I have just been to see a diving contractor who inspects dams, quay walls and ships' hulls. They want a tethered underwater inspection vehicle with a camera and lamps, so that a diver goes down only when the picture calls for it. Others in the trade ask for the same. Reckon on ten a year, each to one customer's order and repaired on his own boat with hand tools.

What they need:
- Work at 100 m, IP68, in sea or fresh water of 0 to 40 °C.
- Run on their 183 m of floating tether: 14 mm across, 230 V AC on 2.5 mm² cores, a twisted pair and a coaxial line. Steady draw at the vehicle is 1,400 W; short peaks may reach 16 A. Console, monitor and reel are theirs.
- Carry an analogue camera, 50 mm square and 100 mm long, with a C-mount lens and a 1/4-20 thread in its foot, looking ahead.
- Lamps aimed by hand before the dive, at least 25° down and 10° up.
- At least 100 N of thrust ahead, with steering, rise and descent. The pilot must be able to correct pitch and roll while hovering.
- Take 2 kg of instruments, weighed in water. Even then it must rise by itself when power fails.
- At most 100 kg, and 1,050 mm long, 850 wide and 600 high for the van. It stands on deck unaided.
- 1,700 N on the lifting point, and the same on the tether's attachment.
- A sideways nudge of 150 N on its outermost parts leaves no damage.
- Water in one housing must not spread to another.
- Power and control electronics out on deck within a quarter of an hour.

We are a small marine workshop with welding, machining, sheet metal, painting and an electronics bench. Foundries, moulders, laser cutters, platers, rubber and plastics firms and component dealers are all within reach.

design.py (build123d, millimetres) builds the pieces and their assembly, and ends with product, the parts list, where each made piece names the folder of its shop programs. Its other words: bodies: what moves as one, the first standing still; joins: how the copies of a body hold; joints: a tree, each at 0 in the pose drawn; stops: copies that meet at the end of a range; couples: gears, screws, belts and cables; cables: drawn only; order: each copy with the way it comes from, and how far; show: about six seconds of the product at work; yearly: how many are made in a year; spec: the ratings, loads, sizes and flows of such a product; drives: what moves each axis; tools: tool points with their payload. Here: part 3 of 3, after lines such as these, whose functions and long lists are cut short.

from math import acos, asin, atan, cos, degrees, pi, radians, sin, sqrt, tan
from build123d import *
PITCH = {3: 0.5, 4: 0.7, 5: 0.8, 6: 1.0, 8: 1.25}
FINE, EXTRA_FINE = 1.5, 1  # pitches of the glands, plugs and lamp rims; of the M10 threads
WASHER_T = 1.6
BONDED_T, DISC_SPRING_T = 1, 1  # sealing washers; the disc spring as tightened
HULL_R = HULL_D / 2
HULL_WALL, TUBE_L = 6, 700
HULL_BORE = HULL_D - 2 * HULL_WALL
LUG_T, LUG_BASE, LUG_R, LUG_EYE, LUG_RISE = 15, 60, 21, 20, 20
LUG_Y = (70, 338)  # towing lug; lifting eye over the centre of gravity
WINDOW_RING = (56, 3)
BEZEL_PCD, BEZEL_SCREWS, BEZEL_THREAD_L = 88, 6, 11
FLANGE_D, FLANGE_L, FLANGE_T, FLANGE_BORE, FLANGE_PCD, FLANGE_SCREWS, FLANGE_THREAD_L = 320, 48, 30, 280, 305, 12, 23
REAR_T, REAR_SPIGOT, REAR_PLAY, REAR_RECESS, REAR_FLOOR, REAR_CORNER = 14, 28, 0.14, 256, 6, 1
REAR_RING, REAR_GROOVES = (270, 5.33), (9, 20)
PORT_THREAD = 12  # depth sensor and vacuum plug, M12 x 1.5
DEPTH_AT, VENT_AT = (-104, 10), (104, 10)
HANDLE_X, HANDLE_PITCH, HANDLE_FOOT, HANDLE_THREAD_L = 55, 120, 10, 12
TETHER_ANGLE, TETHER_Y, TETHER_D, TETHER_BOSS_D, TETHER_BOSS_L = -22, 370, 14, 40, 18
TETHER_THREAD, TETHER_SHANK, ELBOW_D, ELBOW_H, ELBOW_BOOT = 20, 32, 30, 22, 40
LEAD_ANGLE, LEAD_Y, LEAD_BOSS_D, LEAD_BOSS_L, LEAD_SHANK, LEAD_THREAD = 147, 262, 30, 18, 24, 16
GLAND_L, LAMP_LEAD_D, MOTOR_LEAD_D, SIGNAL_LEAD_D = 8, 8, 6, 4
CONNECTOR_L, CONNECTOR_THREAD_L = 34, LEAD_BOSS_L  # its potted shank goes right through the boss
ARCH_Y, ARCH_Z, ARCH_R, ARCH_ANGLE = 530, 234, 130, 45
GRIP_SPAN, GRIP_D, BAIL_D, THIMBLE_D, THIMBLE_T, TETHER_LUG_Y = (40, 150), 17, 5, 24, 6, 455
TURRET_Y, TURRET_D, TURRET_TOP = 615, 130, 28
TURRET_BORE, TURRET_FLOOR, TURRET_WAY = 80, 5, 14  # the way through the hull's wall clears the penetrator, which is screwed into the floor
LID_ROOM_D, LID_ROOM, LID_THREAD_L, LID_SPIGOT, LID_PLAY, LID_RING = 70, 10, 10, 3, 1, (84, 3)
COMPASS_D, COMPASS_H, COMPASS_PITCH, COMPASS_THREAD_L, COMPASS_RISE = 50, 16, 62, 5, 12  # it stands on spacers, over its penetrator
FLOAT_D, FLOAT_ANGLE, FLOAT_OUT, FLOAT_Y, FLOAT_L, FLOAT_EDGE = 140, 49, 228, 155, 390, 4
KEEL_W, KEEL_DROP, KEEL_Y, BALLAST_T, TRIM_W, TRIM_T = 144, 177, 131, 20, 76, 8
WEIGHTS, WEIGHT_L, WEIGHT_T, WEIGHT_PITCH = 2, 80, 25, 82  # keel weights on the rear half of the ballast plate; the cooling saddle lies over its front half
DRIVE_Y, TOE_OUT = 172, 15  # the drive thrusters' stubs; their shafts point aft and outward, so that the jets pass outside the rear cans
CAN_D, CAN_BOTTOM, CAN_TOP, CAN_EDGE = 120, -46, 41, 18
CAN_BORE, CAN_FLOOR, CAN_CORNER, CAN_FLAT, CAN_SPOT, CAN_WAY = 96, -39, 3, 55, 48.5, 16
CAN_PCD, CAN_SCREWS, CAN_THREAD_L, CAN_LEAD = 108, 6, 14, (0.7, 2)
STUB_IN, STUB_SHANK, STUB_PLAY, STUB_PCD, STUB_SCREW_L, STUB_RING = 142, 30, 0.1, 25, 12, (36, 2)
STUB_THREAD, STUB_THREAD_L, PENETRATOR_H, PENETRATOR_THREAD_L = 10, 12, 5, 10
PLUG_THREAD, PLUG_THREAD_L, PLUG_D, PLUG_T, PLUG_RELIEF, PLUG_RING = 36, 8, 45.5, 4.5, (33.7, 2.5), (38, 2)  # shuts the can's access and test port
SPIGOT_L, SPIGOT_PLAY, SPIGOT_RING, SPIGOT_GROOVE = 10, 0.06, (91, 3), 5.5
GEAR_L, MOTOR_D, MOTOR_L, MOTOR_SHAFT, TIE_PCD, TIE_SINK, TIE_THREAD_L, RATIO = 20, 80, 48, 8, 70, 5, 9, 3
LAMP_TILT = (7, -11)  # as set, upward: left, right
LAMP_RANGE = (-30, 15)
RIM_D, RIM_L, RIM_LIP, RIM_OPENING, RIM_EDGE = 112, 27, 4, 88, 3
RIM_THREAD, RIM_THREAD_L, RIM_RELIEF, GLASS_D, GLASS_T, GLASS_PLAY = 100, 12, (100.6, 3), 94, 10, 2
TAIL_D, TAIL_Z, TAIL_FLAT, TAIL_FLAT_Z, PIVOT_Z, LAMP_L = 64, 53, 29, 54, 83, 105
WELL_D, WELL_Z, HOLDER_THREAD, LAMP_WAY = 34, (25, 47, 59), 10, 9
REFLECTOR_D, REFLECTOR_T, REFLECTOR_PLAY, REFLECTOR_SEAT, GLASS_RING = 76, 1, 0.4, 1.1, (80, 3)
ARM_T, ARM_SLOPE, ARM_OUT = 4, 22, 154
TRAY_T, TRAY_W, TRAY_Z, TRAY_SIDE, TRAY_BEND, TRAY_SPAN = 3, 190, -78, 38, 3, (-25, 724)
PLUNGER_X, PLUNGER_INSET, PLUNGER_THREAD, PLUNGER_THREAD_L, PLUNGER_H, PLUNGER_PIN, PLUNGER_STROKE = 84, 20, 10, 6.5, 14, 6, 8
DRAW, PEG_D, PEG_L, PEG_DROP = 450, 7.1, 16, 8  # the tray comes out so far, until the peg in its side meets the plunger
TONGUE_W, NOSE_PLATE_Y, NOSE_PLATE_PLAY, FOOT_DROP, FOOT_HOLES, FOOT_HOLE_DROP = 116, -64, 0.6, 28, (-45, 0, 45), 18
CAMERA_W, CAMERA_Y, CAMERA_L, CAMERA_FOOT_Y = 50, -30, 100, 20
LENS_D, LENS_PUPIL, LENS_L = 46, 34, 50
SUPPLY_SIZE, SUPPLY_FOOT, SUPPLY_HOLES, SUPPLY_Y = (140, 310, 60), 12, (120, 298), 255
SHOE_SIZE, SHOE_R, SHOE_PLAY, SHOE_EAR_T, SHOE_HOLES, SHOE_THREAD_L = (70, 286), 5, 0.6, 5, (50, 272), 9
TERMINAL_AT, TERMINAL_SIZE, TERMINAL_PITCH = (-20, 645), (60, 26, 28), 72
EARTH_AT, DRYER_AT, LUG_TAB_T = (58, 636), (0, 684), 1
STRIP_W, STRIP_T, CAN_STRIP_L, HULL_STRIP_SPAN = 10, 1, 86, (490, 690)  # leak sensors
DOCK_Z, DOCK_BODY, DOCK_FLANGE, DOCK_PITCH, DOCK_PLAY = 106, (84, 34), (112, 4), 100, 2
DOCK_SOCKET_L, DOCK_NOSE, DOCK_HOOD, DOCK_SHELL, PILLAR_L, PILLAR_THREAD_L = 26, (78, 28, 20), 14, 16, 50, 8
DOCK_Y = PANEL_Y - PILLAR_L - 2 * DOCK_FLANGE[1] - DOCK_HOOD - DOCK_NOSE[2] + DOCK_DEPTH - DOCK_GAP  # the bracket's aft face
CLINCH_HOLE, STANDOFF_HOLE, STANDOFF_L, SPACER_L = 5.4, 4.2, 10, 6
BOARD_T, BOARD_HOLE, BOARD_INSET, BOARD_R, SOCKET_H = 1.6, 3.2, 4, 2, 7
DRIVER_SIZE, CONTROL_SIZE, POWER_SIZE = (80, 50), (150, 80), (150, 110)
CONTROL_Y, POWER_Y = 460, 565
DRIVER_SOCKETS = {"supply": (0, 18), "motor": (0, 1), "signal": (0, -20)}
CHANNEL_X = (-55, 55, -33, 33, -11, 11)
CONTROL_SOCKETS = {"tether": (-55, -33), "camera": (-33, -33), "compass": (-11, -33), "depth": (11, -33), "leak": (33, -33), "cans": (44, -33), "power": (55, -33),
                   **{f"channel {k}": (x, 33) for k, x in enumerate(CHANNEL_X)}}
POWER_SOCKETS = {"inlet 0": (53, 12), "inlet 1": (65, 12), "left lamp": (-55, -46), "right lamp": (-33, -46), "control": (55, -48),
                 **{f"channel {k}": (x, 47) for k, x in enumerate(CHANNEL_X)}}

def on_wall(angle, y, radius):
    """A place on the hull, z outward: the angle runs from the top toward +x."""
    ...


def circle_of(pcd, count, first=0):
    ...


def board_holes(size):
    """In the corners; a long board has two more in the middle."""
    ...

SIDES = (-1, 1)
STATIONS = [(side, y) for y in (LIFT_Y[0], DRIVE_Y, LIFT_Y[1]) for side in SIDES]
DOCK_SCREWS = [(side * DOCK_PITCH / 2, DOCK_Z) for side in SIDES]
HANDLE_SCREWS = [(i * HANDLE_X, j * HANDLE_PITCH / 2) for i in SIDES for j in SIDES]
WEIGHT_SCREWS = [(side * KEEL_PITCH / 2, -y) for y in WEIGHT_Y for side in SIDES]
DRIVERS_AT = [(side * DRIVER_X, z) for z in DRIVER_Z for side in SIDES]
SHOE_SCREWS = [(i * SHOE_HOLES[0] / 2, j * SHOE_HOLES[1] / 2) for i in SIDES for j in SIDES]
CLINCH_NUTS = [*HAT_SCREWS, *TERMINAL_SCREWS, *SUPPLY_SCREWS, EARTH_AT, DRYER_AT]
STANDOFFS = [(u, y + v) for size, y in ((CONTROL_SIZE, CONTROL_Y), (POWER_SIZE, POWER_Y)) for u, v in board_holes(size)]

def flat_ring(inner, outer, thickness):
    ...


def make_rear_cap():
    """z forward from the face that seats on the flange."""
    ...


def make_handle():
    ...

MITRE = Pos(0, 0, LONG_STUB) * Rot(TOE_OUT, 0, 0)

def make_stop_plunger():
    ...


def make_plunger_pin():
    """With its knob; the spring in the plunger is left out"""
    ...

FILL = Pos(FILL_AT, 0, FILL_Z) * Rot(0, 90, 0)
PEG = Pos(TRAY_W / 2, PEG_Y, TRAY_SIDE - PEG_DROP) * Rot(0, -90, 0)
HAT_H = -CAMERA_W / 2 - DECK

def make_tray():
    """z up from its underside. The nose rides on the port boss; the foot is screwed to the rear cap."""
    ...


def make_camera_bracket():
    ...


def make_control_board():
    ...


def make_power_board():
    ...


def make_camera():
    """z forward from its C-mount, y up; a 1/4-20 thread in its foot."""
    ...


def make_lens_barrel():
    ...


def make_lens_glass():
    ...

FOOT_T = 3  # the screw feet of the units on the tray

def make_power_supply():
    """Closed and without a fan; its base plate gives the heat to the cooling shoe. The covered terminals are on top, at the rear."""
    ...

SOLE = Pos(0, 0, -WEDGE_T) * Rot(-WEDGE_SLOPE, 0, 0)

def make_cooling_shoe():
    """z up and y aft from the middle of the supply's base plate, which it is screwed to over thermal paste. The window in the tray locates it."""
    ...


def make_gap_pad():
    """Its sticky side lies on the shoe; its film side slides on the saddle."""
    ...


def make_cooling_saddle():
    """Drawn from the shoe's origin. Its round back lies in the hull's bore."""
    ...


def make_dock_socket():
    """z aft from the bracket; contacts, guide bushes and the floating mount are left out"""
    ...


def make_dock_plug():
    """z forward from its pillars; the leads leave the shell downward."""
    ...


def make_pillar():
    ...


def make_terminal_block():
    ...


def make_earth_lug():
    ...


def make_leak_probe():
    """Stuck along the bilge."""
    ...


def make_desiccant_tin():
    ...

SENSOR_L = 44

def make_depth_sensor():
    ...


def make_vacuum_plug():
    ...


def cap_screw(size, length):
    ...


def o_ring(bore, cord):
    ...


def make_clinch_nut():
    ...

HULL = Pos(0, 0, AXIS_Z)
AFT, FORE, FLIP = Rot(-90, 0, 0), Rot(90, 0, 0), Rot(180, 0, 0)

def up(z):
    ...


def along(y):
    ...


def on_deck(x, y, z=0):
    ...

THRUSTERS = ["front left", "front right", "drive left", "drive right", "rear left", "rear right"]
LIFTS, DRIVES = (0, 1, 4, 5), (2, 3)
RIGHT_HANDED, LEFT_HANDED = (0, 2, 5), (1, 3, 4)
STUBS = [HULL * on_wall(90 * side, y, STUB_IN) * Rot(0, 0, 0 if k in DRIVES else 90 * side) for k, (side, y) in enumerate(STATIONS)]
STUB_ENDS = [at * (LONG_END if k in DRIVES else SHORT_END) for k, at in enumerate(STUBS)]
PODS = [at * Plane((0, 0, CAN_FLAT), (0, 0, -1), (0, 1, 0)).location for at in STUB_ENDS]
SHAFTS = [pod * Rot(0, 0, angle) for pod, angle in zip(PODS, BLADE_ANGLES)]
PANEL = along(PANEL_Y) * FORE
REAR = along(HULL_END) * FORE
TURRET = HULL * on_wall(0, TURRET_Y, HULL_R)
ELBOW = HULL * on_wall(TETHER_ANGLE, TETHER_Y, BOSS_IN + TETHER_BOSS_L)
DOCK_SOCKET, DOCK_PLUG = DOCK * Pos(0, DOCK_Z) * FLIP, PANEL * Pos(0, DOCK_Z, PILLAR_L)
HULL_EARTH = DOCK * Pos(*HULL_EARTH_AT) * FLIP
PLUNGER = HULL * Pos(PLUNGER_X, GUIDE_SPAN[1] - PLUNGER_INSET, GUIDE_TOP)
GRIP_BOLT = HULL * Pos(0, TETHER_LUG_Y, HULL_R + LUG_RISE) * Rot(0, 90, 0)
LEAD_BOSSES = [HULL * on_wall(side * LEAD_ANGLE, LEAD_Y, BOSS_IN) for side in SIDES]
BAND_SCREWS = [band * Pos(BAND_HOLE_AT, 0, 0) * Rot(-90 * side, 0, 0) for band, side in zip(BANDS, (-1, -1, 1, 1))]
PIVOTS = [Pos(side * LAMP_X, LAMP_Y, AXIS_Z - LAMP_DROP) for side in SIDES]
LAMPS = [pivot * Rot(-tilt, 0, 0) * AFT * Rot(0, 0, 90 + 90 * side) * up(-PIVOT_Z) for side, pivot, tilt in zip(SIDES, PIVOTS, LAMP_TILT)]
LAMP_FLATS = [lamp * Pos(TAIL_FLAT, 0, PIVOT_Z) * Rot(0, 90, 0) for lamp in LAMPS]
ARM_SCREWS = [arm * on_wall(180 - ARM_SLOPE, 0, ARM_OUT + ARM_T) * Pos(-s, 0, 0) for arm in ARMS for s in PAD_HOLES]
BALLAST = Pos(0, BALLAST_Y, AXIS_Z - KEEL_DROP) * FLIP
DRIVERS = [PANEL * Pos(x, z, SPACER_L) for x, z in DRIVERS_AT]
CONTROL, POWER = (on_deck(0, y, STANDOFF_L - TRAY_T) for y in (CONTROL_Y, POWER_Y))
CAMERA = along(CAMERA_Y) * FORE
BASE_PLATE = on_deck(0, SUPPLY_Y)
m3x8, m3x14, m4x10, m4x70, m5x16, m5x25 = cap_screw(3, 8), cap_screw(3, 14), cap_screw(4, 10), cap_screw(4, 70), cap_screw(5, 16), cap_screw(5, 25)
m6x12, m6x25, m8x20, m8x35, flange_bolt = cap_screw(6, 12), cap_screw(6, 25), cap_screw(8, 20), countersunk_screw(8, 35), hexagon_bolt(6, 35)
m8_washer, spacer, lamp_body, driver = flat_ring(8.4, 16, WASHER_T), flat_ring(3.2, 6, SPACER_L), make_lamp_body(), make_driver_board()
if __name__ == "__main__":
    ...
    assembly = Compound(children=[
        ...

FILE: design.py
        *[at * up(2 * WASHER_T + ARM_T + DISC_SPRING_T) * m8x20 for at in LAMP_FLATS],  # Pivot screw, thread lock
        REAR * make_rear_cap(),  # Rear cap-1
        *[REAR * up(z) * o_ring(*REAR_RING) for z in REAR_GROOVES],  # Rear O-ring
        *[REAR * FLIP * up(REAR_T) * at * flange_bolt for at in circle_of(FLANGE_PCD, FLANGE_SCREWS, 15)],  # Flange screw
        *[REAR * Pos(side * HANDLE_X, 0, -REAR_T) * FLIP * Rot(0, 0, 90) * make_handle() for side in SIDES],  # Handle
        *[REAR * Pos(*at, -REAR_T - HANDLE_FOOT) * FLIP * cap_screw(6, 20) for at in HANDLE_SCREWS],  # Handle screw
        PANEL * Pos(*DEPTH_AT) * make_depth_sensor(),  # Depth sensor-1
        REAR * Pos(*VENT_AT, -REAR_T) * FLIP * make_vacuum_plug(),  # Vacuum plug-1
        *[PANEL * Pos(*at) * make_pillar() for at in DOCK_SCREWS],  # Pillar
        DOCK_PLUG * make_dock_plug(),  # Dock plug-1
        DOCK_SOCKET * make_dock_socket(),  # Dock socket-1
        *[at * Pos(side * DOCK_PITCH / 2, 0, DOCK_FLANGE[1]) * m4x10 for at in (DOCK_SOCKET, DOCK_PLUG) for side in SIDES],  # Dock screw
        PLUNGER * make_stop_plunger(),  # Stop plunger-1

        PLUNGER * make_plunger_pin(),  # Plunger pin-1
        *[at * driver for at in DRIVERS],  # Driver board
        *[at * Pos(*hole, -SPACER_L) * spacer for at in DRIVERS for hole in board_holes(DRIVER_SIZE)],  # Spacer
        *[at * Pos(*hole, BOARD_T) * m3x14 for at in DRIVERS for hole in board_holes(DRIVER_SIZE)],  # Driver screw
        on_deck(0, 0, -TRAY_T) * make_tray(),  # Tray-1
        on_deck(0, 0, -TRAY_T) * PEG * flat_ring(5, PEG_D, PEG_L),  # Stop peg-1
        *[PANEL * Pos(x, TRAY_Z - FOOT_HOLE_DROP, TRAY_T) * m6x12 for x in FOOT_HOLES],  # Tray screw
        *[on_deck(*at, -TRAY_T) * FLIP * make_clinch_nut() for at in CLINCH_NUTS],  # Clinch nut
        *[on_deck(*at, -TRAY_T) * flat_ring(3, STANDOFF_HOLE, STANDOFF_L) for at in STANDOFFS],  # Standoff
        CONTROL * make_control_board(),  # Control board-1
        POWER * make_power_board(),  # Power board-1
        *[on_deck(*at, STANDOFF_L - TRAY_T + BOARD_T) * m3x8 for at in STANDOFFS],  # Board screw
        BASE_PLATE * make_power_supply(),  # Power supply-1
        BASE_PLATE * make_cooling_shoe(),  # Cooling shoe-1
        *[BASE_PLATE * Pos(*at, -SHOE_EAR_T) * FLIP * cap_screw(4, 12) for at in SHOE_SCREWS],  # Shoe screw, thread lock
        BASE_PLATE * SOLE * make_gap_pad(),  # Gap pad-1
        BASE_PLATE * make_cooling_saddle(),  # Cooling saddle-1
        on_deck(0, CAMERA_FOOT_Y) * make_camera_bracket(),  # Camera bracket-1
        CAMERA * make_camera(),  # Camera-1
        CAMERA * make_lens_barrel(),  # Lens barrel-1
        CAMERA * up(LENS_L - 8) * make_lens_glass(),  # Lens glass-1
        on_deck(0, CAMERA_FOOT_Y, HAT_H - TRAY_T) * FLIP * cap_screw(6.35, 9.5),  # Camera screw-1
        on_deck(*TERMINAL_AT) * make_terminal_block(),  # Terminal block-1
        *[at * make_earth_lug() for at in (on_deck(*EARTH_AT), HULL_EARTH)],  # Earth lug
        HULL_EARTH * up(LUG_TAB_T) * cap_screw(4, 8),  # Earth screw-1
        along(HULL_STRIP_SPAN[1]) * FORE * Rot(0, 0, 90) * make_leak_probe(),  # Leak probe-1
        on_deck(*DRYER_AT) * make_desiccant_tin(),  # Desiccant tin-1
        *[on_deck(*at, LUG_TAB_T if at == EARTH_AT else FOOT_T) * m4x10 for at in CLINCH_NUTS],  # Deck screw
    ])


# ---------------------------------------------------------------- the product

ORANGE, STEEL = "#f59300 paint", "stainless steel"
BAR, SHEET, INOX = "aluminium 6061-T6", "aluminium 5052-H32", "stainless steel 316"


def made(material, finish, *names):
    return {name: {"folder": name.lower().replace(" ", "_"), "material": material, "finish": finish} for name in names}


def bought(name, finish, material, grams=None, *threads):
    return {"bought": name, "finish": finish, "material": material, **({"grams": grams} if grams else {}), **({"threads": list(threads)} if threads else {})}


def thread(male, d, pitch, start, end):
    return {"male": male, "d": d, "pitch": pitch, "from": start, "to": end}


def copies(name, *numbers):
    return [f"{name}-{n + 1}" for n in numbers]


def batch(name, count, k=0):
    """The k-th set of so many copies."""
    return copies(name, *range(k * count, (k + 1) * count))


def point(at, x=0, y=0, z=0):
    return [round(v, 2) for v in (at * Pos(x, y, z)).position]


def way(at, x=0, y=0, z=1):
    return [round(v, 5) for v in (at * Pos(x, y, z)).position - at.position]


def put(names, direction=None, travel=40):
    return {"put": [names] if isinstance(names, str) else names, **({"from": list(direction), "travel": travel} if direction else {})}


def group(name, *steps):
    return {"group": name, "steps": list(steps)}


UP, DOWN, AHEAD, ASTERN = (0, 0, 1), (0, 0, -1), (0, -1, 0), (0, 1, 0)
MOTOR = "brushed rare-earth PM DC motor 80x48, 48 V 180 W, 3000 rpm, 0.45 Nm, with thermal cut-out 130 C and suppression capacitors"
GEARHEAD = "planetary gearbox 80x20, ratio 3:1, 5 Nm"
FACE_SEAL = "mechanical face seal 12x28, carbon on ceramic, sprung NBR bellows, 16 bar"
LENS = "C-mount lens 6 mm f/1.4"
INDEX_PLUNGER = "sprung index plunger M10x1, pin 6, stroke 8, with rest position"
FASTENERS = {
    "Float sealing screw": "ISO4762 M6x12", "Band screw": "ISO4762 M6x25", "Band nut": "ISO7040 M6", "Ballast screw": "ISO10642 M8x35", "Weight screw": "ISO10642 M8x35",
    "Trim screw": "ISO10642 M8x20", "Bezel screw": "ISO10642 M4x16", "Compass screw": "ISO4762 M3x20", "Lid screw": "ISO4762 M5x16",
    "Stub screw, thread lock": "ISO4762 M5x16", "Stub dowel": "ISO2338 4x12", "Tie screw, thread lock": "ISO4762 M4x70", "Drive pin": "ISO2338 3x20", "Oil screw": "ISO4762 M4x8",
    "Propeller nut": "ISO7040 M8", "Cap screw, thread lock": "ISO4762 M5x25", "Arm screw": "ISO4762 M6x14",
    "Stop pin": "ISO2338 6x16", "Pivot washer": "ISO7089 M8", "Pivot screw, thread lock": "ISO4762 M8x20",
    "Flange screw": "ISO4017 M6x35",  # threaded to the head: they draw the cap in, and jack it out, over 21
    "Handle screw": "ISO4762 M6x20", "Dock screw": "ISO4762 M4x10", "Driver screw": "ISO4762 M3x14", "Tray screw": "ISO4762 M6x12", "Clinch nut": "CLINCH M4",
    "Standoff": "STANDOFF M3x10", "Stop peg": "STANDOFF M5x16", "Board screw": "ISO4762 M3x8", "Deck screw": "ISO4762 M4x10", "Earth screw": "ISO4762 M4x8",
    "Grip screw": "ISO4762 M8x35", "Grip washer": "ISO7089 M8", "Grip nut": "ISO7040 M8", "Shoe screw, thread lock": "ISO4762 M4x12"}
O_RINGS = {"Window O-ring": WINDOW_RING, "Lid O-ring": LID_RING, "Cap O-ring": SPIGOT_RING, "Stub O-ring": STUB_RING, "Plug O-ring": PLUG_RING, "Glass O-ring": GLASS_RING, "Rear O-ring": REAR_RING}
PIECES = {
    **made(BAR, ORANGE, "Hull tube", "Port boss", "Rear flange", "Rear cap", "Short stub", "Long stub", "Tether boss", "Lead boss", "Turret", "Turret lid", "Lifting lug",
           "Float saddle", "Lamp pad", "Keel cradle", "Skid leg", "Skid bar", "Float tube", "Float nose", "Float tail", "Motor can", "Motor cap"),
    **made(SHEET, ORANGE, "Nose dome", "Tray rail", "Float band", "Skid cradle", "Shroud", "Shroud spider", "Guard ring", "Ring spider"),
    **made(BAR, "aluminium", "Bezel", "Lamp rim"),
    **made(BAR, "anodised aluminium", "Lamp body"),
    **made(SHEET, "aluminium", "Tray", "Camera bracket"),
    **made(INOX, STEEL, "Propeller shaft", "Lamp arm"),
    **made("mild steel S235", "black paint", "Ballast plate", "Trim plate"),
    **made("acrylic", "clear", "Window"),
    **made("rubber NBR", "black rubber", "Window gasket"),
    **made("silicone", "black rubber", "Lamp gasket"),
    **made("FR4", "green plastic", "Driver board", "Control board", "Power board"),
    **made(BAR, ORANGE, "Can plug", "Tether lug"),
    **made(SHEET, ORANGE, "Backing ring", "Tray guide", "Dock bracket"),
    **made("mild steel S235", "black paint", "Keel weight"),
    **made(BAR, "aluminium", "Cooling shoe", "Cooling saddle"),
    **{name: bought(size, STEEL, INOX) for name, size in FASTENERS.items()},
    **{f"Bearing {race} ring": bought("BEARING 6001", "steel", "bearing steel 100Cr6") for race in ("inner", "outer")},  # dry, behind both seals; balls and cage are left out
    **{name: bought(f"ORING {bore}x{cord}", "black rubber", "rubber FKM" if name == "Glass O-ring" else "rubber NBR") for name, (bore, cord) in O_RINGS.items()},
    "Lamp gland": bought("cable gland M16x1.5 with O-ring, IP68 to 15 bar", STEEL, INOX, None, thread(True, LEAD_THREAD, FINE, [0, 0, 0], [0, 0, -GLAND_L])),
    "Lamp connector": bought("underwater bulkhead connector M16x1.5 with O-ring, 2 poles 10 A, water-blocked to 30 bar open faced, with plug and locking sleeve", "black rubber", INOX, 55,
                             thread(True, LEAD_THREAD, FINE, [0, 0, 0], [0, 0, -CONNECTOR_THREAD_L])),
    "Stub penetrator": bought("potted cable penetrator M10x1 with O-ring, 4 cores, water-blocked to 30 bar", STEEL, INOX, None, thread(True, STUB_THREAD, EXTRA_FINE, [0, 0, 0], [0, 0, -PENETRATOR_THREAD_L])),
    "Propeller washer": bought("large washer ISO 7093 M8, 8.4x24x2", STEEL, INOX),
    "Float bonded washer": bought("bonded sealing washer M6, 6.7x10x1, with NBR lip", STEEL, INOX),
    "Oil bonded washer": bought("bonded sealing washer M4, 4.5x7x1, with NBR lip", STEEL, INOX),
    "Disc spring": bought("disc spring DIN 2093 A16, 16x8.2x0.9, 1 kN", STEEL, "stainless steel 304"),  # drawn flat
    "Friction washer": bought("NYLON M8", "white plastic", "PA6"),
    "Compass penetrator": bought("potted cable penetrator M10x1 with O-ring, 5 cores, water-blocked to 30 bar", STEEL, INOX, None, thread(True, STUB_THREAD, EXTRA_FINE, [0, 0, 0], [0, 0, -PENETRATOR_THREAD_L])),
    "Compass spacer": bought("round spacer 6x3.2x12", "aluminium", BAR),
    "Spacer": bought("round spacer 6x3.2x6", "aluminium", BAR),
    "Motor stator": bought(MOTOR, "dark grey paint", "steel", 850),
    "Motor rotor": bought(MOTOR, "steel", "steel", 480),
    "Gearhead housing": bought(GEARHEAD, "steel", "steel", 330),
    "Gearhead sun": bought(GEARHEAD, "steel", "steel", 35),
    "Gearhead carrier": bought(GEARHEAD, "steel", "steel", 140),
    "Lip seal": bought("radial shaft seal for pressure 12x22x6 NBR, short supported lip, 10 bar", "black rubber", "rubber NBR", 3),
    "Face seal gasket": bought(FACE_SEAL, "black rubber", "rubber NBR", 1),
    "Face seal seat": bought(FACE_SEAL, "white plastic", "ceramic", 5),
    "Face seal head": bought(FACE_SEAL, STEEL, INOX, 10),
    "Face seal bellows": bought(FACE_SEAL, "black rubber", "rubber NBR", 1),
    "Right hand propeller": bought("propeller 180x110, three blades, bore 8, right hand", "black plastic", "PA6-GF30"),
    "Left hand propeller": bought("propeller 180x110, three blades, bore 8, left hand", "black plastic", "PA6-GF30"),
    "Anode": bought("zinc anode on a strap, 40 g", "#5a3a30 paint", "zinc"),
    "Lamp glass": bought("toughened borosilicate sight glass 94x10", "clear", "glass"),
    "Reflector": bought("parabolic reflector 76, bright aluminium", "chrome", "aluminium 1050-H14"),
    "Bulb": bought("halogen bulb GY6.35, 24 V 100 W", "clear", "glass", 4),
    "Bulb holder": bought("ceramic lamp holder GY6.35 on an M10x1 nipple", "grey plastic", "ceramic", 12, thread(True, HOLDER_THREAD, 1, [0, 0, 0], [0, 0, 7])),
    "Tether penetrator": bought("underwater tether connector 230 V 16 A: water-blocked bulkhead socket M20x1.5 with O-ring and thread lock, right-angle plug", "black plastic", INOX, 120,
                                thread(True, TETHER_THREAD, FINE, [0, 0, 0], [0, 0, 2 - TETHER_BOSS_L])),
    "Compass": bought("fluxgate compass sensor 12 V", "black plastic", "ABS", 50),
    "Depth sensor": bought("pressure sensor 0 to 16 bar, M12x1.5 with bonded seal", STEEL, INOX, 70, thread(True, PORT_THREAD, FINE, [0, 0, 0], [0, 0, -12])),
    "Vacuum plug": bought("vacuum test plug M12x1.5 with O-ring", STEEL, INOX, 25, thread(True, PORT_THREAD, FINE, [0, 0, 0], [0, 0, -12])),
    "Leak probe": bought("water leak sensor strip 200x10, two electrodes, self-adhesive", "blue plastic", "PET", 3),
    "Can probe": bought("water leak sensor strip 86x10, two electrodes, self-adhesive", "blue plastic", "PET", 1),
    "Tether grip": bought("single-eye cable grip for 12 to 15, aramid mesh with thimble, 5 kN", "#23261c cloth", INOX, 80),
    "Handle": bought("bridge handle, 120 between holes", "anodised aluminium", BAR),
    "Stop plunger": bought(INDEX_PLUNGER, STEEL, INOX, 12, thread(True, PLUNGER_THREAD, EXTRA_FINE, [0, 0, 0], [0, 0, -PLUNGER_THREAD_L])),
    "Plunger pin": bought(INDEX_PLUNGER, "black plastic", INOX, 10),
    "Pillar": bought("hexagon spacer M4x50, male and female", STEEL, INOX, None, thread(True, 4, PITCH[4], [0, 0, 0], [0, 0, -PILLAR_THREAD_L]),
                     thread(False, 4, PITCH[4], [0, 0, PILLAR_L], [0, 0, PILLAR_L - PILLAR_THREAD_L - 2])),
    "Dock socket": bought("drawer connector socket, 32 poles and leading earth, 500 V 16 A, finger-safe, floating sideways by 2, contact wipe 5", "grey plastic", "PC V0", 160),
    "Dock plug": bought("drawer connector plug, 32 poles and leading earth, 500 V 16 A, with guide pins", "grey plastic", "PC V0", 160),
    "Desiccant tin": bought("silica gel canister 40x16", "aluminium", "aluminium 1050-H14", 25),
    "Power supply": bought("regulated power supply with PFC, 180 to 264 V AC in, 48 V 52 A out, 95% efficient, fanless, with current limit and thermal cut-out", "aluminium", BAR, 3500,
                           *[thread(False, 4, PITCH[4], [*at, 0], [*at, SHOE_THREAD_L]) for at in SHOE_SCREWS]),
    "Gap pad": bought("soft thermal gap pad 250x70x5, 3 W/mK, 30 Shore 00, one side self-adhesive, one faced with slip film", "grey rubber", "silicone", 270),
    "Terminal block": bought("covered terminal block 230 V with fuse T12.5A", "grey plastic", "PA6 V0", 45),
    "Earth lug": bought("ring terminal M4 for the earth wire", "brass", "copper", 2),
    "Camera": bought("analogue colour video camera 12 V 3 W, C-mount", "black paint", BAR, 350,
                     thread(False, 25.4, 0.794, [0, 0, 0], [0, 0, -6]),
                     thread(False, 6.35, 1.27, [0, -CAMERA_W / 2, CAMERA_Y - CAMERA_FOOT_Y], [0, 9 - CAMERA_W / 2, CAMERA_Y - CAMERA_FOOT_Y])),
    "Lens barrel": bought(LENS, "aluminium", BAR, 110, thread(True, 25.4, 0.794, [0, 0, 0], [0, 0, -4])),
    "Lens glass": bought(LENS, "clear", "glass", 15),
    "Camera screw": bought("socket cap screw 1/4-20 x 3/8", STEEL, INOX, 5, thread(True, 6.35, 1.27, [0, 0, 0], [0, 0, -9.5])),
}
PIECES["Port boss"]["inside"] = PIECES["Lens barrel"]["inside"] = "black paint"
PIECES["Can plug"]["threads"] = [thread(True, PLUG_THREAD, FINE, [0, 0, -PLUG_RELIEF[1]], [0, 0, -PLUG_THREAD_L])]
PIECES["Motor can"]["threads"] = [thread(False, PLUG_THREAD, FINE, [-CAN_FLAT, 0, 0], [PLUG_THREAD_L - CAN_FLAT, 0, 0])]
PIECES["Lamp body"]["threads"] = [thread(True, RIM_THREAD, FINE, [0, 0, 0], [0, 0, RIM_THREAD_L])]
PIECES["Lamp rim"]["threads"] = [thread(False, RIM_THREAD, FINE, [0, 0, RIM_L], [0, 0, RIM_L - RIM_THREAD_L])]

STUB_NAMES = [f"Long stub-{DRIVES.index(k) + 1}" if k in DRIVES else f"Short stub-{LIFTS.index(k) + 1}" for k in range(6)]
PROPELLERS = [f"Right hand propeller-{RIGHT_HANDED.index(k) + 1}" if k in RIGHT_HANDED else f"Left hand propeller-{LEFT_HANDED.index(k) + 1}" for k in range(6)]
DUCTS = [[f"{name}-{DRIVES.index(k) + 1}" for name in ("Ring spider", "Guard ring")] if k in DRIVES else [f"{name}-{LIFTS.index(k) + 1}" for name in ("Shroud spider", "Shroud")] for k in range(6)]
LAMP_NAMES = ("left lamp", "right lamp")
LAMP_PIECES = ("Lamp body", "Bulb holder", "Bulb", "Reflector", "Glass O-ring", "Lamp glass", "Lamp gasket", "Lamp rim", "Lamp gland", "Stop pin", "Friction washer", "Pivot washer", "Disc spring", "Pivot screw, thread lock")

BODIES, JOINTS, COUPLES, DRIVE_LIST, STOPS = {"hull": ["Hull tube-1"]}, [], [], [], []
# TIG welds throughout, the tray's rails and guides stitched, the rails on their outer sides; the hull is painted as one weldment.
JOINS = [["Hull tube-1", name, "weld"] for name in ("Nose dome-1", "Rear flange-1", "Tether boss-1", "Turret-1", *STUB_NAMES, *batch("Lead boss", 2), *batch("Lifting lug", 2), *batch("Tray rail", 2),
                                                    "Backing ring-1", "Tether lug-1", "Dock bracket-1", *batch("Tray guide", 2),
                                                    *batch("Float saddle", 4), *batch("Lamp pad", 2), *batch("Keel cradle", 2), *batch("Skid cradle", 2))]
JOINS += [["Nose dome-1", "Port boss-1", "weld"], ["Leak probe-1", "Hull tube-1", "glue"], ["Stop peg-1", "Tray-1", "press"],
          *[[name, "Tray-1", "press"] for name in batch("Clinch nut", len(CLINCH_NUTS)) + batch("Standoff", len(STANDOFFS))]]
# The cooling saddle is bedded all over in two-part, neutral-curing (alkoxy), heat-conducting silicone adhesive, 1.5 W/mK, with spacer beads, on a patch of the bore that is masked from the paint.
JOINS += [["Cooling saddle-1", "Hull tube-1", "glue"], ["Gap pad-1", "Cooling shoe-1", "glue"]]
JOINS += [["Lid O-ring-1", "Turret lid-1", "press"], *[[name, "Rear cap-1", "press"] for name in batch("Rear O-ring", 2)], *[[f"Cap O-ring-{n}", f"Motor cap-{n}", "press"] for n in range(1, 7)]]
for n in range(1, 5):
    pair = (n + 1) // 2
    JOINS += [[f"Float band-{n}", f"Float saddle-{n}", "weld"], [f"Float band-{n}", f"Float tube-{pair}", "clamp"],
              [f"Skid leg-{n}", f"Skid bar-{pair}", "weld"], [f"Skid leg-{n}", f"Skid cradle-{pair}", "weld"]]
for k, name in enumerate(THRUSTERS):
    n, axis = k + 1, dict(at=point(PODS[k]), axis=way(PODS[k]))
    BODIES[f"{name} propeller"] = [PROPELLERS[k], *batch("Bearing inner ring", 2, k), *batch("Propeller washer", 2, k),
                                   *[f"{piece}-{n}" for piece in ("Propeller shaft", "Gearhead carrier", "Face seal head", "Face seal bellows", "Drive pin", "Propeller nut")]]
    BODIES[f"{name} rotor"] = [f"Motor rotor-{n}", f"Gearhead sun-{n}"]
    JOINTS += [{"name": f"{name} {part}", "type": "hinge", "on": "hull", "moves": f"{name} {part}", **axis} for part in ("propeller", "rotor")]
    COUPLES += [{"follows": f"{name} rotor", "drive": f"{name} propeller", "ratio": RATIO, "between": [f"Gearhead sun-{n}", f"Gearhead carrier-{n}"], "unit": True}]
    DRIVE_LIST += [{"joint": f"{name} propeller", "by": [f"Motor stator-{n}", f"Motor rotor-{n}"], "rated": 1.2, "peak": 2.1, "speed": 6000, "brake": False}]
    JOINS += [[*DUCTS[k], "weld"], [f"Lip seal-{n}", f"Motor cap-{n}", "press"], [f"Face seal gasket-{n}", f"Motor cap-{n}", "press"],
              [f"Face seal bellows-{n}", f"Propeller shaft-{n}", "press"], [f"Drive pin-{n}", f"Propeller shaft-{n}", "press"],
              [f"Stub dowel-{n}", STUB_NAMES[k], "press"], [f"Can probe-{n}", f"Motor can-{n}", "glue"],
              *[[name, f"Propeller shaft-{n}", "press"] for name in batch("Bearing inner ring", 2, k)], *[[name, f"Motor cap-{n}", "press"] for name in batch("Bearing outer ring", 2, k)]]
for k, name in enumerate(LAMP_NAMES):
    n, limits = k + 1, [limit - LAMP_TILT[k] for limit in LAMP_RANGE]
    BODIES[name] = [f"{piece}-{n}" for piece in LAMP_PIECES]
    JOINTS += [{"name": f"{name} tilt", "type": "hinge", "on": "hull", "moves": name, "at": point(PIVOTS[k]), "axis": [-1, 0, 0], "range": limits,
                "holds_by": [f"Friction washer-{n}", f"Lamp arm-{n}"]}]
    STOPS += [{"joint": f"{name} tilt", "at": limit, "between": [f"Stop pin-{n}", f"Lamp arm-{n}"]} for limit in limits]
    JOINS += [[f"Stop pin-{n}", f"Lamp body-{n}", "press"], [f"Bulb-{n}", f"Bulb holder-{n}", "press"], [f"Glass O-ring-{n}", f"Lamp body-{n}", "press"],
              [f"Reflector-{n}", f"Lamp body-{n}", "glue"],  # silicone for 250 C
              [f"Float nose-{n}", f"Float tube-{n}", "weld"], [f"Float tail-{n}", f"Float tube-{n}", "weld"]]
BODIES["drawer stop"] = ["Plunger pin-1"]
JOINTS += [{"name": "drawer stop", "type": "slide", "on": "hull", "moves": "drawer stop", "at": point(PLUNGER), "axis": list(UP), "range": [0, PLUNGER_STROKE], "holds_by": "hand"}]


def weldment_steps():
    """The flange's bore and the turret's face are finished once the shell is welded, before the float bands and the skids go on."""
    steps = [group("nose", put("Nose dome-1"), put("Port boss-1", AHEAD)), put("Hull tube-1"), put(batch("Tray rail", 2), ASTERN, TUBE_L), put(batch("Tray guide", 2), ASTERN, TUBE_L),
             put("Dock bracket-1", ASTERN, 60), put("Backing ring-1", AHEAD)]
    steps += [put(name, way(at), 100) for name, at in zip(STUB_NAMES, STUBS)]
    steps += [put("Tether boss-1", way(ELBOW)), *[put(f"Lead boss-{k + 1}", way(at)) for k, at in enumerate(LEAD_BOSSES)]]
    steps += [put("@nose", AHEAD), put("Rear flange-1", ASTERN), put(["Turret-1", "Tether lug-1", *batch("Lifting lug", 2)], UP), put(batch("Keel cradle", 2) + batch("Lamp pad", 2), DOWN)]
    steps += [put(batch("Float saddle", 2, k), way(on_wall(side * FLOAT_ANGLE, 0, 0))) for k, side in enumerate(SIDES)]
    for k, side in enumerate(SIDES):
        steps += [put(batch("Float band", 2, k), way(on_wall(side * FLOAT_ANGLE, 0, 0)))]
        steps += [group(f"skid {k + 1}", put(f"Skid bar-{k + 1}"), put(batch("Skid leg", 2, k), UP), put(f"Skid cradle-{k + 1}", UP)), put(f"@skid {k + 1}", DOWN)]
    return steps


def float_steps(k):
    """A float is welded and painted before its vent is sealed."""
    n = k + 1
    steps = [group(f"float {n}", put(f"Float tube-{n}"), put(f"Float nose-{n}", AHEAD), put(f"Float tail-{n}", ASTERN),
                   put(f"Float bonded washer-{n}", ASTERN), put(f"Float sealing screw-{n}", ASTERN)),
             put(f"@float {n}", AHEAD, 700)]
    for j in (2 * k, 2 * k + 1):
        steps += [put(f"Band screw-{j + 1}", way(BAND_SCREWS[j]), 30), put(f"Band nut-{j + 1}", way(BAND_SCREWS[j], z=-1), 16)]
    return steps


def can_steps(k):
    """All is done from outside the hull: a straight driver reaches the stub's screws through the can's port."""
    n, outward = k + 1, way(STUB_ENDS[k])
    return [put([f"Stub penetrator-{n}", f"Stub dowel-{n}", f"Stub O-ring-{n}"], outward, 20), put(f"Motor can-{n}", outward),
            put(batch("Stub screw, thread lock", 4, k), outward, CAN_D + 10), put(f"Can probe-{n}", way(PODS[k]), 100)]


def cartridge_steps(k):
    """Motor, gearhead, shaft and seals are built on the cap, and go into the can as one. The motor is plugged in, and the can tested under vacuum, through the port."""
    n, wet, dry = k + 1, way(PODS[k]), way(PODS[k], z=-1)
    under, over = batch("Propeller washer", 2, k)
    lower, upper = ([f"Bearing {race} ring-{2 * k + j}" for race in ("inner", "outer")] for j in (1, 2))
    return [group(f"shaft {n}", put(f"Propeller shaft-{n}"), put(lower, dry), put(upper, wet, 90)),
            group(f"cartridge {n}", put(f"Motor cap-{n}"), put(f"@shaft {n}", dry, 115),
                  put([f"Gearhead {part}-{n}" for part in ("housing", "sun", "carrier")], dry), put([f"Motor stator-{n}", f"Motor rotor-{n}"], dry),
                  put(batch("Tie screw, thread lock", 4, k), dry, 80), put(f"Lip seal-{n}", wet, 80), put([f"Face seal {part}-{n}" for part in ("gasket", "seat", "head", "bellows")], wet, 70),
                  put(under, wet, 50), put(f"Drive pin-{n}", way(SHAFTS[k], 1, 0, 0), 25),
                  *[put(f"{piece}-{n}", way(PODS[k] * FILL), 20) for piece in ("Oil bonded washer", "Oil screw")], put(f"Cap O-ring-{n}", dry, 90)),
            put(f"@cartridge {n}", wet, 100), *[put(f"{piece}-{n}", way(STUB_ENDS[k]), 20) for piece in ("Plug O-ring", "Can plug")],
            group(f"duct {n}", put(DUCTS[k][0]), put(DUCTS[k][1], wet)), put(f"@duct {n}", wet, 100),
            *([put(f"Anode-{DRIVES.index(k) + 1}", wet, 20)] if k in DRIVES else []), put(batch("Cap screw, thread lock", CAN_SCREWS, k), wet, 100),
            put(PROPELLERS[k], wet, 60), put(over, wet, 20), put(f"Propeller nut-{n}", wet, 20)]


def lamp_steps(k):
    n, front, side = k + 1, way(LAMPS[k], z=-1), way(LAMP_FLATS[k])
    return [group(f"rim {n}", put(f"Lamp rim-{n}"), put(f"Lamp gasket-{n}", way(LAMPS[k])), put(f"Lamp glass-{n}", way(LAMPS[k]))),
            group(f"lamp {n}", put(f"Lamp body-{n}"), put(f"Stop pin-{n}", side), put(f"Lamp gland-{n}", way(LAMPS[k])),
                  *[put(f"{piece}-{n}", front, 80) for piece in ("Bulb holder", "Bulb", "Reflector", "Glass O-ring")], put(f"@rim {n}", front),
                  *[put(f"{piece}-{n}", side, 30) for piece in ("Friction washer", "Lamp arm", "Pivot washer", "Disc spring", "Pivot screw, thread lock")]),
            put(f"@lamp {n}", way(ARM_SCREWS[2 * k]), 60), put(batch("Arm screw", 2, k), way(ARM_SCREWS[2 * k]), 20),
            put(f"Lamp connector-{n}", way(LEAD_BOSSES[k]), 20)]


def electronics_steps():
    """The hull is wired to the dock socket while it is empty. The tray is screwed to the rear cap, and both slide in on the rails as one, with the plunger lifted.
    Before the cooling saddle is bonded, a dry run with putty in place of the pad shows the gap, and the saddle is moved along the bilge until that is right."""
    return [put("Leak probe-1", UP, 20), put("Dock socket-1", ASTERN, 120), put("Earth lug-2", ASTERN, 20), put(["Earth screw-1", *batch("Dock screw", 2)], ASTERN, 20), put(["Stop plunger-1", "Plunger pin-1"], UP, 20),
            group("camera", put("Camera bracket-1"), put("Camera-1", UP), put("Camera screw-1", DOWN, 20), put(["Lens barrel-1", "Lens glass-1"], AHEAD)),
            group("tray", put("Tray-1"), put(batch("Clinch nut", len(CLINCH_NUTS)) + batch("Standoff", len(STANDOFFS)), DOWN, 20), put("Stop peg-1", (1, 0, 0), 20),
                  {"put": ["@camera"], "path": [[0, 30, 0], [0, 0, 140]]},
                  put(["Power supply-1", "Terminal block-1", "Earth lug-1", "Desiccant tin-1", "Control board-1", "Power board-1"], UP, 60),
                  put(batch("Deck screw", len(CLINCH_NUTS)) + batch("Board screw", len(STANDOFFS)), UP),
                  put("Cooling shoe-1", DOWN), put(batch("Shoe screw, thread lock", len(SHOE_SCREWS)), DOWN, 50), put("Gap pad-1", way(SOLE, z=-1))),
            group("electronics", put("Rear cap-1"), put(batch("Spacer", 24), AHEAD), put(batch("Driver board", 6), AHEAD), put(batch("Driver screw", 24), AHEAD),
                  put(["Depth sensor-1", *batch("Pillar", 2)], AHEAD), put("Dock plug-1", AHEAD), put(batch("Dock screw", 2, 1), AHEAD),
                  put(["Vacuum plug-1", *batch("Handle", 2)], ASTERN), put(batch("Handle screw", 4), ASTERN, 60),
                  put(batch("Rear O-ring", 2), AHEAD, 90), put("@tray", AHEAD), {"put": batch("Tray screw", 3), "path": [[0, -40, 0], [0, 0, -80]]}),
            {"put": ["Cooling saddle-1"], "path": [[0, 0, 70], [0, TUBE_L, 0]]},
            {**put("@electronics", ASTERN, 850), "aside": {"Plunger pin-1": [0, 0, PLUNGER_STROKE]}}, put(batch("Flange screw", FLANGE_SCREWS), ASTERN)]


ORDER = [*weldment_steps(), put("Tether grip-1", UP, 100), put("Grip screw-1", way(GRIP_BOLT)), put("Grip washer-1", way(GRIP_BOLT, z=-1), 20), put("Grip nut-1", way(GRIP_BOLT, z=-1), 20),
         *float_steps(0), *float_steps(1),
         *[step for k in range(6) for step in can_steps(k)], *[step for k in range(6) for step in cartridge_steps(k)],
         *[put(name, AHEAD) for name in ("Window O-ring-1", "Window-1", "Window gasket-1", "Bezel-1")], put(batch("Bezel screw", BEZEL_SCREWS), AHEAD),
         put("Compass penetrator-1", UP), put(batch("Compass spacer", 2), UP), put("Compass-1", UP), put(batch("Compass screw", 2), UP), group("lid", put("Turret lid-1"), put("Lid O-ring-1", DOWN)), put("@lid", UP),
         put(batch("Lid screw", CAN_SCREWS), UP), put("Tether penetrator-1", way(ELBOW)),
         *lamp_steps(0), *lamp_steps(1), *electronics_steps(),
         group("keel", put("Ballast plate-1"), put(batch("Keel weight", WEIGHTS), UP), put(batch("Weight screw", len(WEIGHT_SCREWS)), DOWN)),
         put("@keel", DOWN), put(batch("Ballast screw", 4), DOWN), put("Trim plate-1", DOWN), put(batch("Trim screw", 2), DOWN)]


def cable(d, *corners, finish="black rubber", first="hull"):
    """A cable along straight runs, with a bend of over three diameters at each corner."""
    points = [Vector(c) for c in corners]
    ways = [(b - a).normalized() for a, b in zip(points, points[1:])]
    through = [(points[0], ways[0])]
    for corner, before, after in zip(points[1:], ways, ways[1:]):
        cut = 3.3 * d * tan(acos(min(before.dot(after), 1)) / 2)
        through += [(corner - before * cut, before), (corner + after * cut, after)]
    through += [(points[-1], ways[-1])]
    return {"d": d, "finish": finish, "through": [[first if k < 2 else "hull", [round(v, 1) for v in p], [round(v, 3) for v in w]] for k, (p, w) in enumerate(through)]}


def curve(d, start_way, *points, finish="black rubber"):
    """A free line that sweeps through points."""
    spots = [Vector(p) for p in points]
    ways = [Vector(start_way), *[((b - a).normalized() + (c - b).normalized()).normalized() for a, b, c in zip(spots, spots[1:], spots[2:])], (spots[-1] - spots[-2]).normalized()]
    return {"d": d, "finish": finish, "through": [["hull", [round(v, 1) for v in p], [round(v, 3) for v in w]] for p, w in zip(spots, ways)]}


def inside(x, y, z):
    return point(HULL, x, y, z)


def socket(board_place, at, above=0):
    return point(board_place, *at, BOARD_T + SOCKET_H + above)


def dock_in(x, z):
    """The last stretch of a hull's lead, into the front of the dock socket."""
    return [inside(x, DOCK_Y - DOCK_SOCKET_L - ahead, DOCK_Z + z) for ahead in (34, 0)]


def dock_out(x, aft=0, drop=0):
    """Under the shell of the dock plug."""
    return point(DOCK_PLUG, x, -DOCK_BODY[1] / 2 - drop, -DOCK_SHELL / 2 - aft)


def loom(d, x, level, board_place, at, finish):
    """From the dock plug down to its level, forward under the dock bracket, and down to a socket on the tray."""
    end = socket(board_place, at)
    return cable(d, dock_out(x, -4), dock_out(x, -4, DOCK_Z - DOCK_BODY[1] / 2 - level), inside(end[0], end[1], level), end, finish=finish)


# Each motor lead on the right side, front, drive and rear: its corners, for the first two down into the trough behind the guide, aft, and up the wall, for the rear one forward and up the wall; and its place in the dock socket
MOTOR_WAYS = [([(118, 40, 0), (105, 130, -84), (105, 500, -84), (130, 560, 0), (100, 590, 78)], (36, -9)),
              ([(118, DRIVE_Y, 0), (112, 255, -76), (112, 490, -76), (132, 545, 10), (92, 580, 98)], (36, 9)),
              ([(118, 660, 0), (116, 605, 45), (80, 575, 92)], (24, -9))]
CAN_LEAD_R = (CAN_BORE + MOTOR_D) / 4

def thruster_cables(k):
    """In the can the motor's two cores take half a turn round it, so that the cartridge can be lifted; the other two go to the leak sensor."""
    side, driver, channel = STATIONS[k][0], DRIVERS[k], f"channel {k}"
    motor, supply, signal = (DRIVER_SOCKETS[name] for name in ("motor", "supply", "signal"))
    lane = CHANNEL_X[k] + 11 * side if k < 4 else 3 * side
    corners, (x, z) = MOTOR_WAYS[k // 2]
    sheath_end, inward = point(STUB_ENDS[k], z=PENETRATOR_H), way(STUB_ENDS[k])
    knee = [point(STUBS[k] * MITRE)] if k in DRIVES else []
    half_turn = [point(PODS[k] * Rot(0, 0, angle), CAN_LEAD_R) for angle in (15, 45, 75, 105, 140, 171)]
    lowest = -1 if way(PODS[k], 0, 1, 0)[2] > 0 else 1
    to_floor = [point(PODS[k] * Rot(0, 0, lowest * angle), CAN_LEAD_R, 0, z) for angle, z in ((0, -7), (2, -18), (30, -28), (70, -31))]
    drop = DOCK_Z - DOCK_BODY[1] / 2 - DRIVERS_AT[k][1] - motor[1]
    exit_x = side * (38, 24, 31)[k // 2]
    return [curve(3, inward, sheath_end, *half_turn),
            curve(1.5, inward, sheath_end, *to_floor, point(PODS[k], 0, lowest * (CAN_STRIP_L / 2 - 1), CAN_FLOOR + STRIP_T), finish="blue plastic"),
            cable(MOTOR_LEAD_D, sheath_end, *knee, *[inside(side * u, v, w) for u, v, w in corners], *dock_in(side * x, z)),
            cable(4, dock_out(exit_x, 2), dock_out(exit_x, 2, drop), socket(driver, motor)),
            cable(5, socket(POWER, POWER_SOCKETS[channel]), socket(POWER, POWER_SOCKETS[channel], max(34, DRIVERS_AT[k][1] + 50)), socket(driver, supply, 40), socket(driver, supply), finish="red plastic"),
            cable(SIGNAL_LEAD_D, socket(CONTROL, CONTROL_SOCKETS[channel]), socket(CONTROL, CONTROL_SOCKETS[channel], 18), inside(lane, CONTROL_Y + 35, 5), inside(lane, POWER_Y + 65, 5),
                  socket(driver, signal, 36), socket(driver, signal), finish="grey plastic")]


def lamp_cables(k):
    """A loop outside for the tilt, up to the connector; its tails go through a window of the guide into the trough."""
    side, boss = SIDES[k], LEAD_BOSSES[k]
    loop = [point(LAMPS[k], z=WELL_Z[2] + 7), point(LAMPS[k], z=LAMP_L + 58), inside(side * 176, LEAD_Y, -182), point(boss, z=LEAD_BOSS_L + 76), point(boss, z=LEAD_BOSS_L + CONNECTOR_L)]
    tails = [inside(side * x, y, z) for x, y, z in ((66, 310, -92), (103, 362, -90), (103, 520, -93), (132, 575, -10), (110, 600, 75), (66, 592, 120))]
    return [cable(LAMP_LEAD_D, *loop, first=LAMP_NAMES[k]),
            cable(4, point(boss, z=LEAD_BOSS_L - CONNECTOR_THREAD_L), point(boss, z=-24), *tails, *dock_in(side * 24, 9)),
            loom(4, -17 + 5 * k, 38, POWER, POWER_SOCKETS[LAMP_NAMES[k]], "black rubber")]


def tether():
    """From the plug in a slack bow to the grip, through it, and on over the right float."""
    arch = [HULL * Pos(GRIP_SPAN[1], ARCH_Y, ARCH_Z - ARCH_R) * Rot(0, ARCH_ANGLE * k / 2, 0) * up(ARCH_R) for k in range(3)]
    gripped = [["hull", point(at), way(at, 1, 0, 0)] for at in (HULL * Pos(GRIP_SPAN[0] - 5, ARCH_Y, ARCH_Z), *arch)]
    before = curve(TETHER_D, ASTERN, point(ELBOW, 0, ELBOW_BOOT, ELBOW_H / 2), *[inside(*at) for at in TETHER_BOW], gripped[0][1])
    after = curve(TETHER_D, gripped[-1][2], gripped[-1][1], *[inside(x, ARCH_Y, z) for x, z in TETHER_WAY])
    return {**before, "through": before["through"][:-1] + gripped + after["through"][1:]}


TERMINAL = on_deck(*TERMINAL_AT, TERMINAL_SIZE[2])
SUPPLY = on_deck(0, SUPPLY_Y + SUPPLY_SIZE[1] / 2 - 2 * SUPPLY_FOOT, SUPPLY_SIZE[2])
TETHER_ROOT = ELBOW * up(2 - TETHER_BOSS_L)
EYE = HULL * on_wall(0, LUG_Y[1], HULL_R + LUG_RISE)
# The tether runs on for 183 m and the rope up to the hoist; only their first lengths are drawn
TETHER_BOW, TETHER_WAY = [(-56, 462, 174), (-28, 510, 216)], [(288, 144), (337, 76), (382, 16), (440, -32), (520, -70)]
ROPE_D, ROPE_WAY = 18, [(17, 230), (10, 130), (-8, 60), (-21, 20), (-12, 1), (0, 0), (13, 1), (32, 24), (42, 90), (39, 160), (37, 230)]  # the doubled rope that it is launched on

# Supply rails. 230 V AC, 6.4 A and 11.2 A at most: from the console's isolating transformer, breaker and stop contactor, down the tether's 2.5 mm2 cores (2.6 ohm: 213 V, and 201 V at
# the peak) and through the dock to the fused terminal block and the power supply. The console's insulation monitor opens the contactor at the first earth fault, and so does a leak signal.
# The tether's earth goes to a screw on the dock bracket, and through the dock's leading contact and the terminal block to the tray.
# 48 V DC regulated, 27 A and 44 A at most, of the supply's 52: two twin leads of 4 mm2 and two 30 A plugs take it to the power board.
# Six fused outlets of 3.8 A (limited to 6.7 A) feed the driver boards; a MOSFET switches the two 24 V lamps in series, 4.2 A.
# 12 V, 0.5 A: converter on the power board, for the control board, camera and compass. 5 V, 0.1 A: regulator on the control board, for its chips and the depth sensor.
# Each motor hangs on its own driver board, through its stub and the dock; each driver has a supply lead and a signal lead (pulses, enable, stall), and makes its own gate supply.
# A driver that stays at its current limit for 2 s is set to zero by the control board and reported to the pilot; each motor also has a thermal cut-out.
# Camera, compass, depth sensor, the hull's leak sensor and the six cans' (joined at the dock) each have their socket on the control board; the tether's pair and coax end there too.
# Each pin-out has its own keyed plug: inlets XT60, driver supplies JST VH 2, motors VH 3, lamps NV 2 (all three 10 A); leak sensors XH 2, 12 V XH 3, driver signals XH 4, tether XH 5;
# depth sensor PH 3, camera PH 4, compass PH 5.
# The stop button is on the console and cuts the 230 V; the control board also drops the enable line when commands cease. There are no brakes, encoders or fans.
CABLES = [
    *[lead for k in range(6) for lead in thruster_cables(k)], *lamp_cables(0), *lamp_cables(1), tether(),
    curve(ROPE_D, DOWN, *[point(EYE, x, 0, z) for x, z in ROPE_WAY], finish="#23261c cloth"),
    # In the hull, to the dock socket
    cable(7, point(TETHER_ROOT), point(TETHER_ROOT, z=-32), *dock_in(-12, -6)),
    cable(3, point(TETHER_ROOT, 0, -6), point(TETHER_ROOT, 0, -6, -20), inside(-84, 600, 72), point(HULL_EARTH, 0, 26, 24), point(HULL_EARTH, 0, 12, 22), point(HULL_EARTH, 0, 12, 6), finish="green plastic"),
    cable(4, point(TETHER_ROOT, 0, 6), point(TETHER_ROOT, 0, 6, -18), *dock_in(-12, 9), finish="blue plastic"),
    cable(SIGNAL_LEAD_D, point(TURRET, z=TURRET_FLOOR + PENETRATOR_H), inside(0, TURRET_Y, DOCK_Z + 9), dock_in(0, 9)[1], finish="grey plastic"),
    # The compass's cores take a loose half turn under it, so that it can be lifted
    curve(1.5, UP, point(TURRET, z=TURRET_FLOOR + PENETRATOR_H),
          *[point(TURRET * Rot(0, 0, angle), 14, 0, TURRET_FLOOR + z) for angle, z in ((0, 8.5), (60, 8.5), (120, 8.5), (180, 8.5), (210, COMPASS_RISE))], finish="grey plastic"),
    cable(3, inside(0, HULL_STRIP_SPAN[0] + 2, STRIP_T - HULL_BORE / 2), *[inside(*at) for at in ((0, 487, -121), (52, 487, -121), (70, 487, -104), (104, 470, -88), (124, 480, -50), (130, 540, 40), (70, 570, 110))],
          *dock_in(10, -9), finish="blue plastic"),
    # On the drawer
    cable(7, dock_out(-4, 3), dock_out(-4, 3, 55), point(TERMINAL, -22, 0, 50), point(TERMINAL, -22)),
    loom(4, -7, 60, CONTROL, CONTROL_SOCKETS["tether"], "blue plastic"), loom(SIGNAL_LEAD_D, 4, 60, CONTROL, CONTROL_SOCKETS["compass"], "grey plastic"),
    loom(3, 10, 60, CONTROL, CONTROL_SOCKETS["leak"], "blue plastic"), loom(3, 16, 60, CONTROL, CONTROL_SOCKETS["cans"], "blue plastic"),
    cable(7, point(TERMINAL, 5), point(TERMINAL, 5, 0, 70), point(SUPPLY, -45, 0, 38), point(SUPPLY, -45), finish="brown plastic"),
    cable(3, point(TERMINAL, 22), point(TERMINAL, 22, 0, 16), point(on_deck(*EARTH_AT), 0, 12, 44), point(on_deck(*EARTH_AT), 0, 12, 6), finish="green plastic"),
    *[cable(9, point(SUPPLY, at[0] - 8), point(SUPPLY, at[0] - 8, 0, 42), socket(POWER, at, 86), socket(POWER, at), finish="red plastic") for at in (POWER_SOCKETS["inlet 0"], POWER_SOCKETS["inlet 1"])],
    cable(4, socket(POWER, POWER_SOCKETS["control"]), socket(POWER, POWER_SOCKETS["control"], 20), inside(44, CONTROL_Y + 20, -38), socket(CONTROL, CONTROL_SOCKETS["power"], 20), socket(CONTROL, CONTROL_SOCKETS["power"]), finish="grey plastic"),
    cable(5, point(CAMERA, z=-CAMERA_L - 10), point(CAMERA, z=-CAMERA_L - 28), inside(-20, 140, -8), socket(CONTROL, CONTROL_SOCKETS["camera"], 52), socket(CONTROL, CONTROL_SOCKETS["camera"])),
    cable(4, point(PANEL, *DEPTH_AT, SENSOR_L), point(PANEL, *DEPTH_AT, SENSOR_L + 12), inside(-64, 665, 48), socket(CONTROL, CONTROL_SOCKETS["depth"], 108), socket(CONTROL, CONTROL_SOCKETS["depth"]), finish="grey plastic"),
]


def turns(revolutions, *numbers):
    """Turns that push the vehicle down or ahead."""
    return {f"{THRUSTERS[k]} propeller": 360 * revolutions * (-1 if k in RIGHT_HANDED else 1) for k in numbers}


product = {
    "name": "Tethered underwater inspection ROV",
    "yearly": 10,
    "pieces": PIECES,
    "bodies": BODIES,
    "joins": JOINS,
    "joints": JOINTS,
    "stops": STOPS,
    "couples": COUPLES,
    "drives": DRIVE_LIST,
    # A payload takes the place of the trim plate; in fresh water the front keel weight comes off. The floats slide 12 either way in their bands, for the last degree of trim.
    "tools": [{"on": "Ballast plate-1", "at": point(BALLAST, z=BALLAST_T), "payload_kg": 2}],
    "cables": CABLES,
    "order": ORDER,
    "show": [{"light": True, "move": {"left lamp tilt": -30, "right lamp tilt": -12}, "seconds": 1},
             {"move": turns(3, *LIFTS), "seconds": 1.5, "steady": True},
             {"move": turns(3, *DRIVES), "seconds": 1.5, "steady": True},
             {"move": {**turns(5, DRIVES[0]), **turns(1, DRIVES[1])}, "seconds": 1, "steady": True},
             {"move": {**turns(0, *LIFTS), "left lamp tilt": 0, "right lamp tilt": 0}, "seconds": 1.5}],
    "spec": {"grams": 86000, "depth_m": 100, "volts": 230, "watts": 1400, "ip": 68, "use": "underwater, outdoor", "celsius": [0, 40],
             "mates": [["Camera-1", "1/4-20"]], "loads": [{"on": "Lifting lug-2", "newtons": 1700, "way": [0, 0, 1]}, {"on": "Tether lug-1", "newtons": 1700, "way": [0, 0, 1]}]},
}
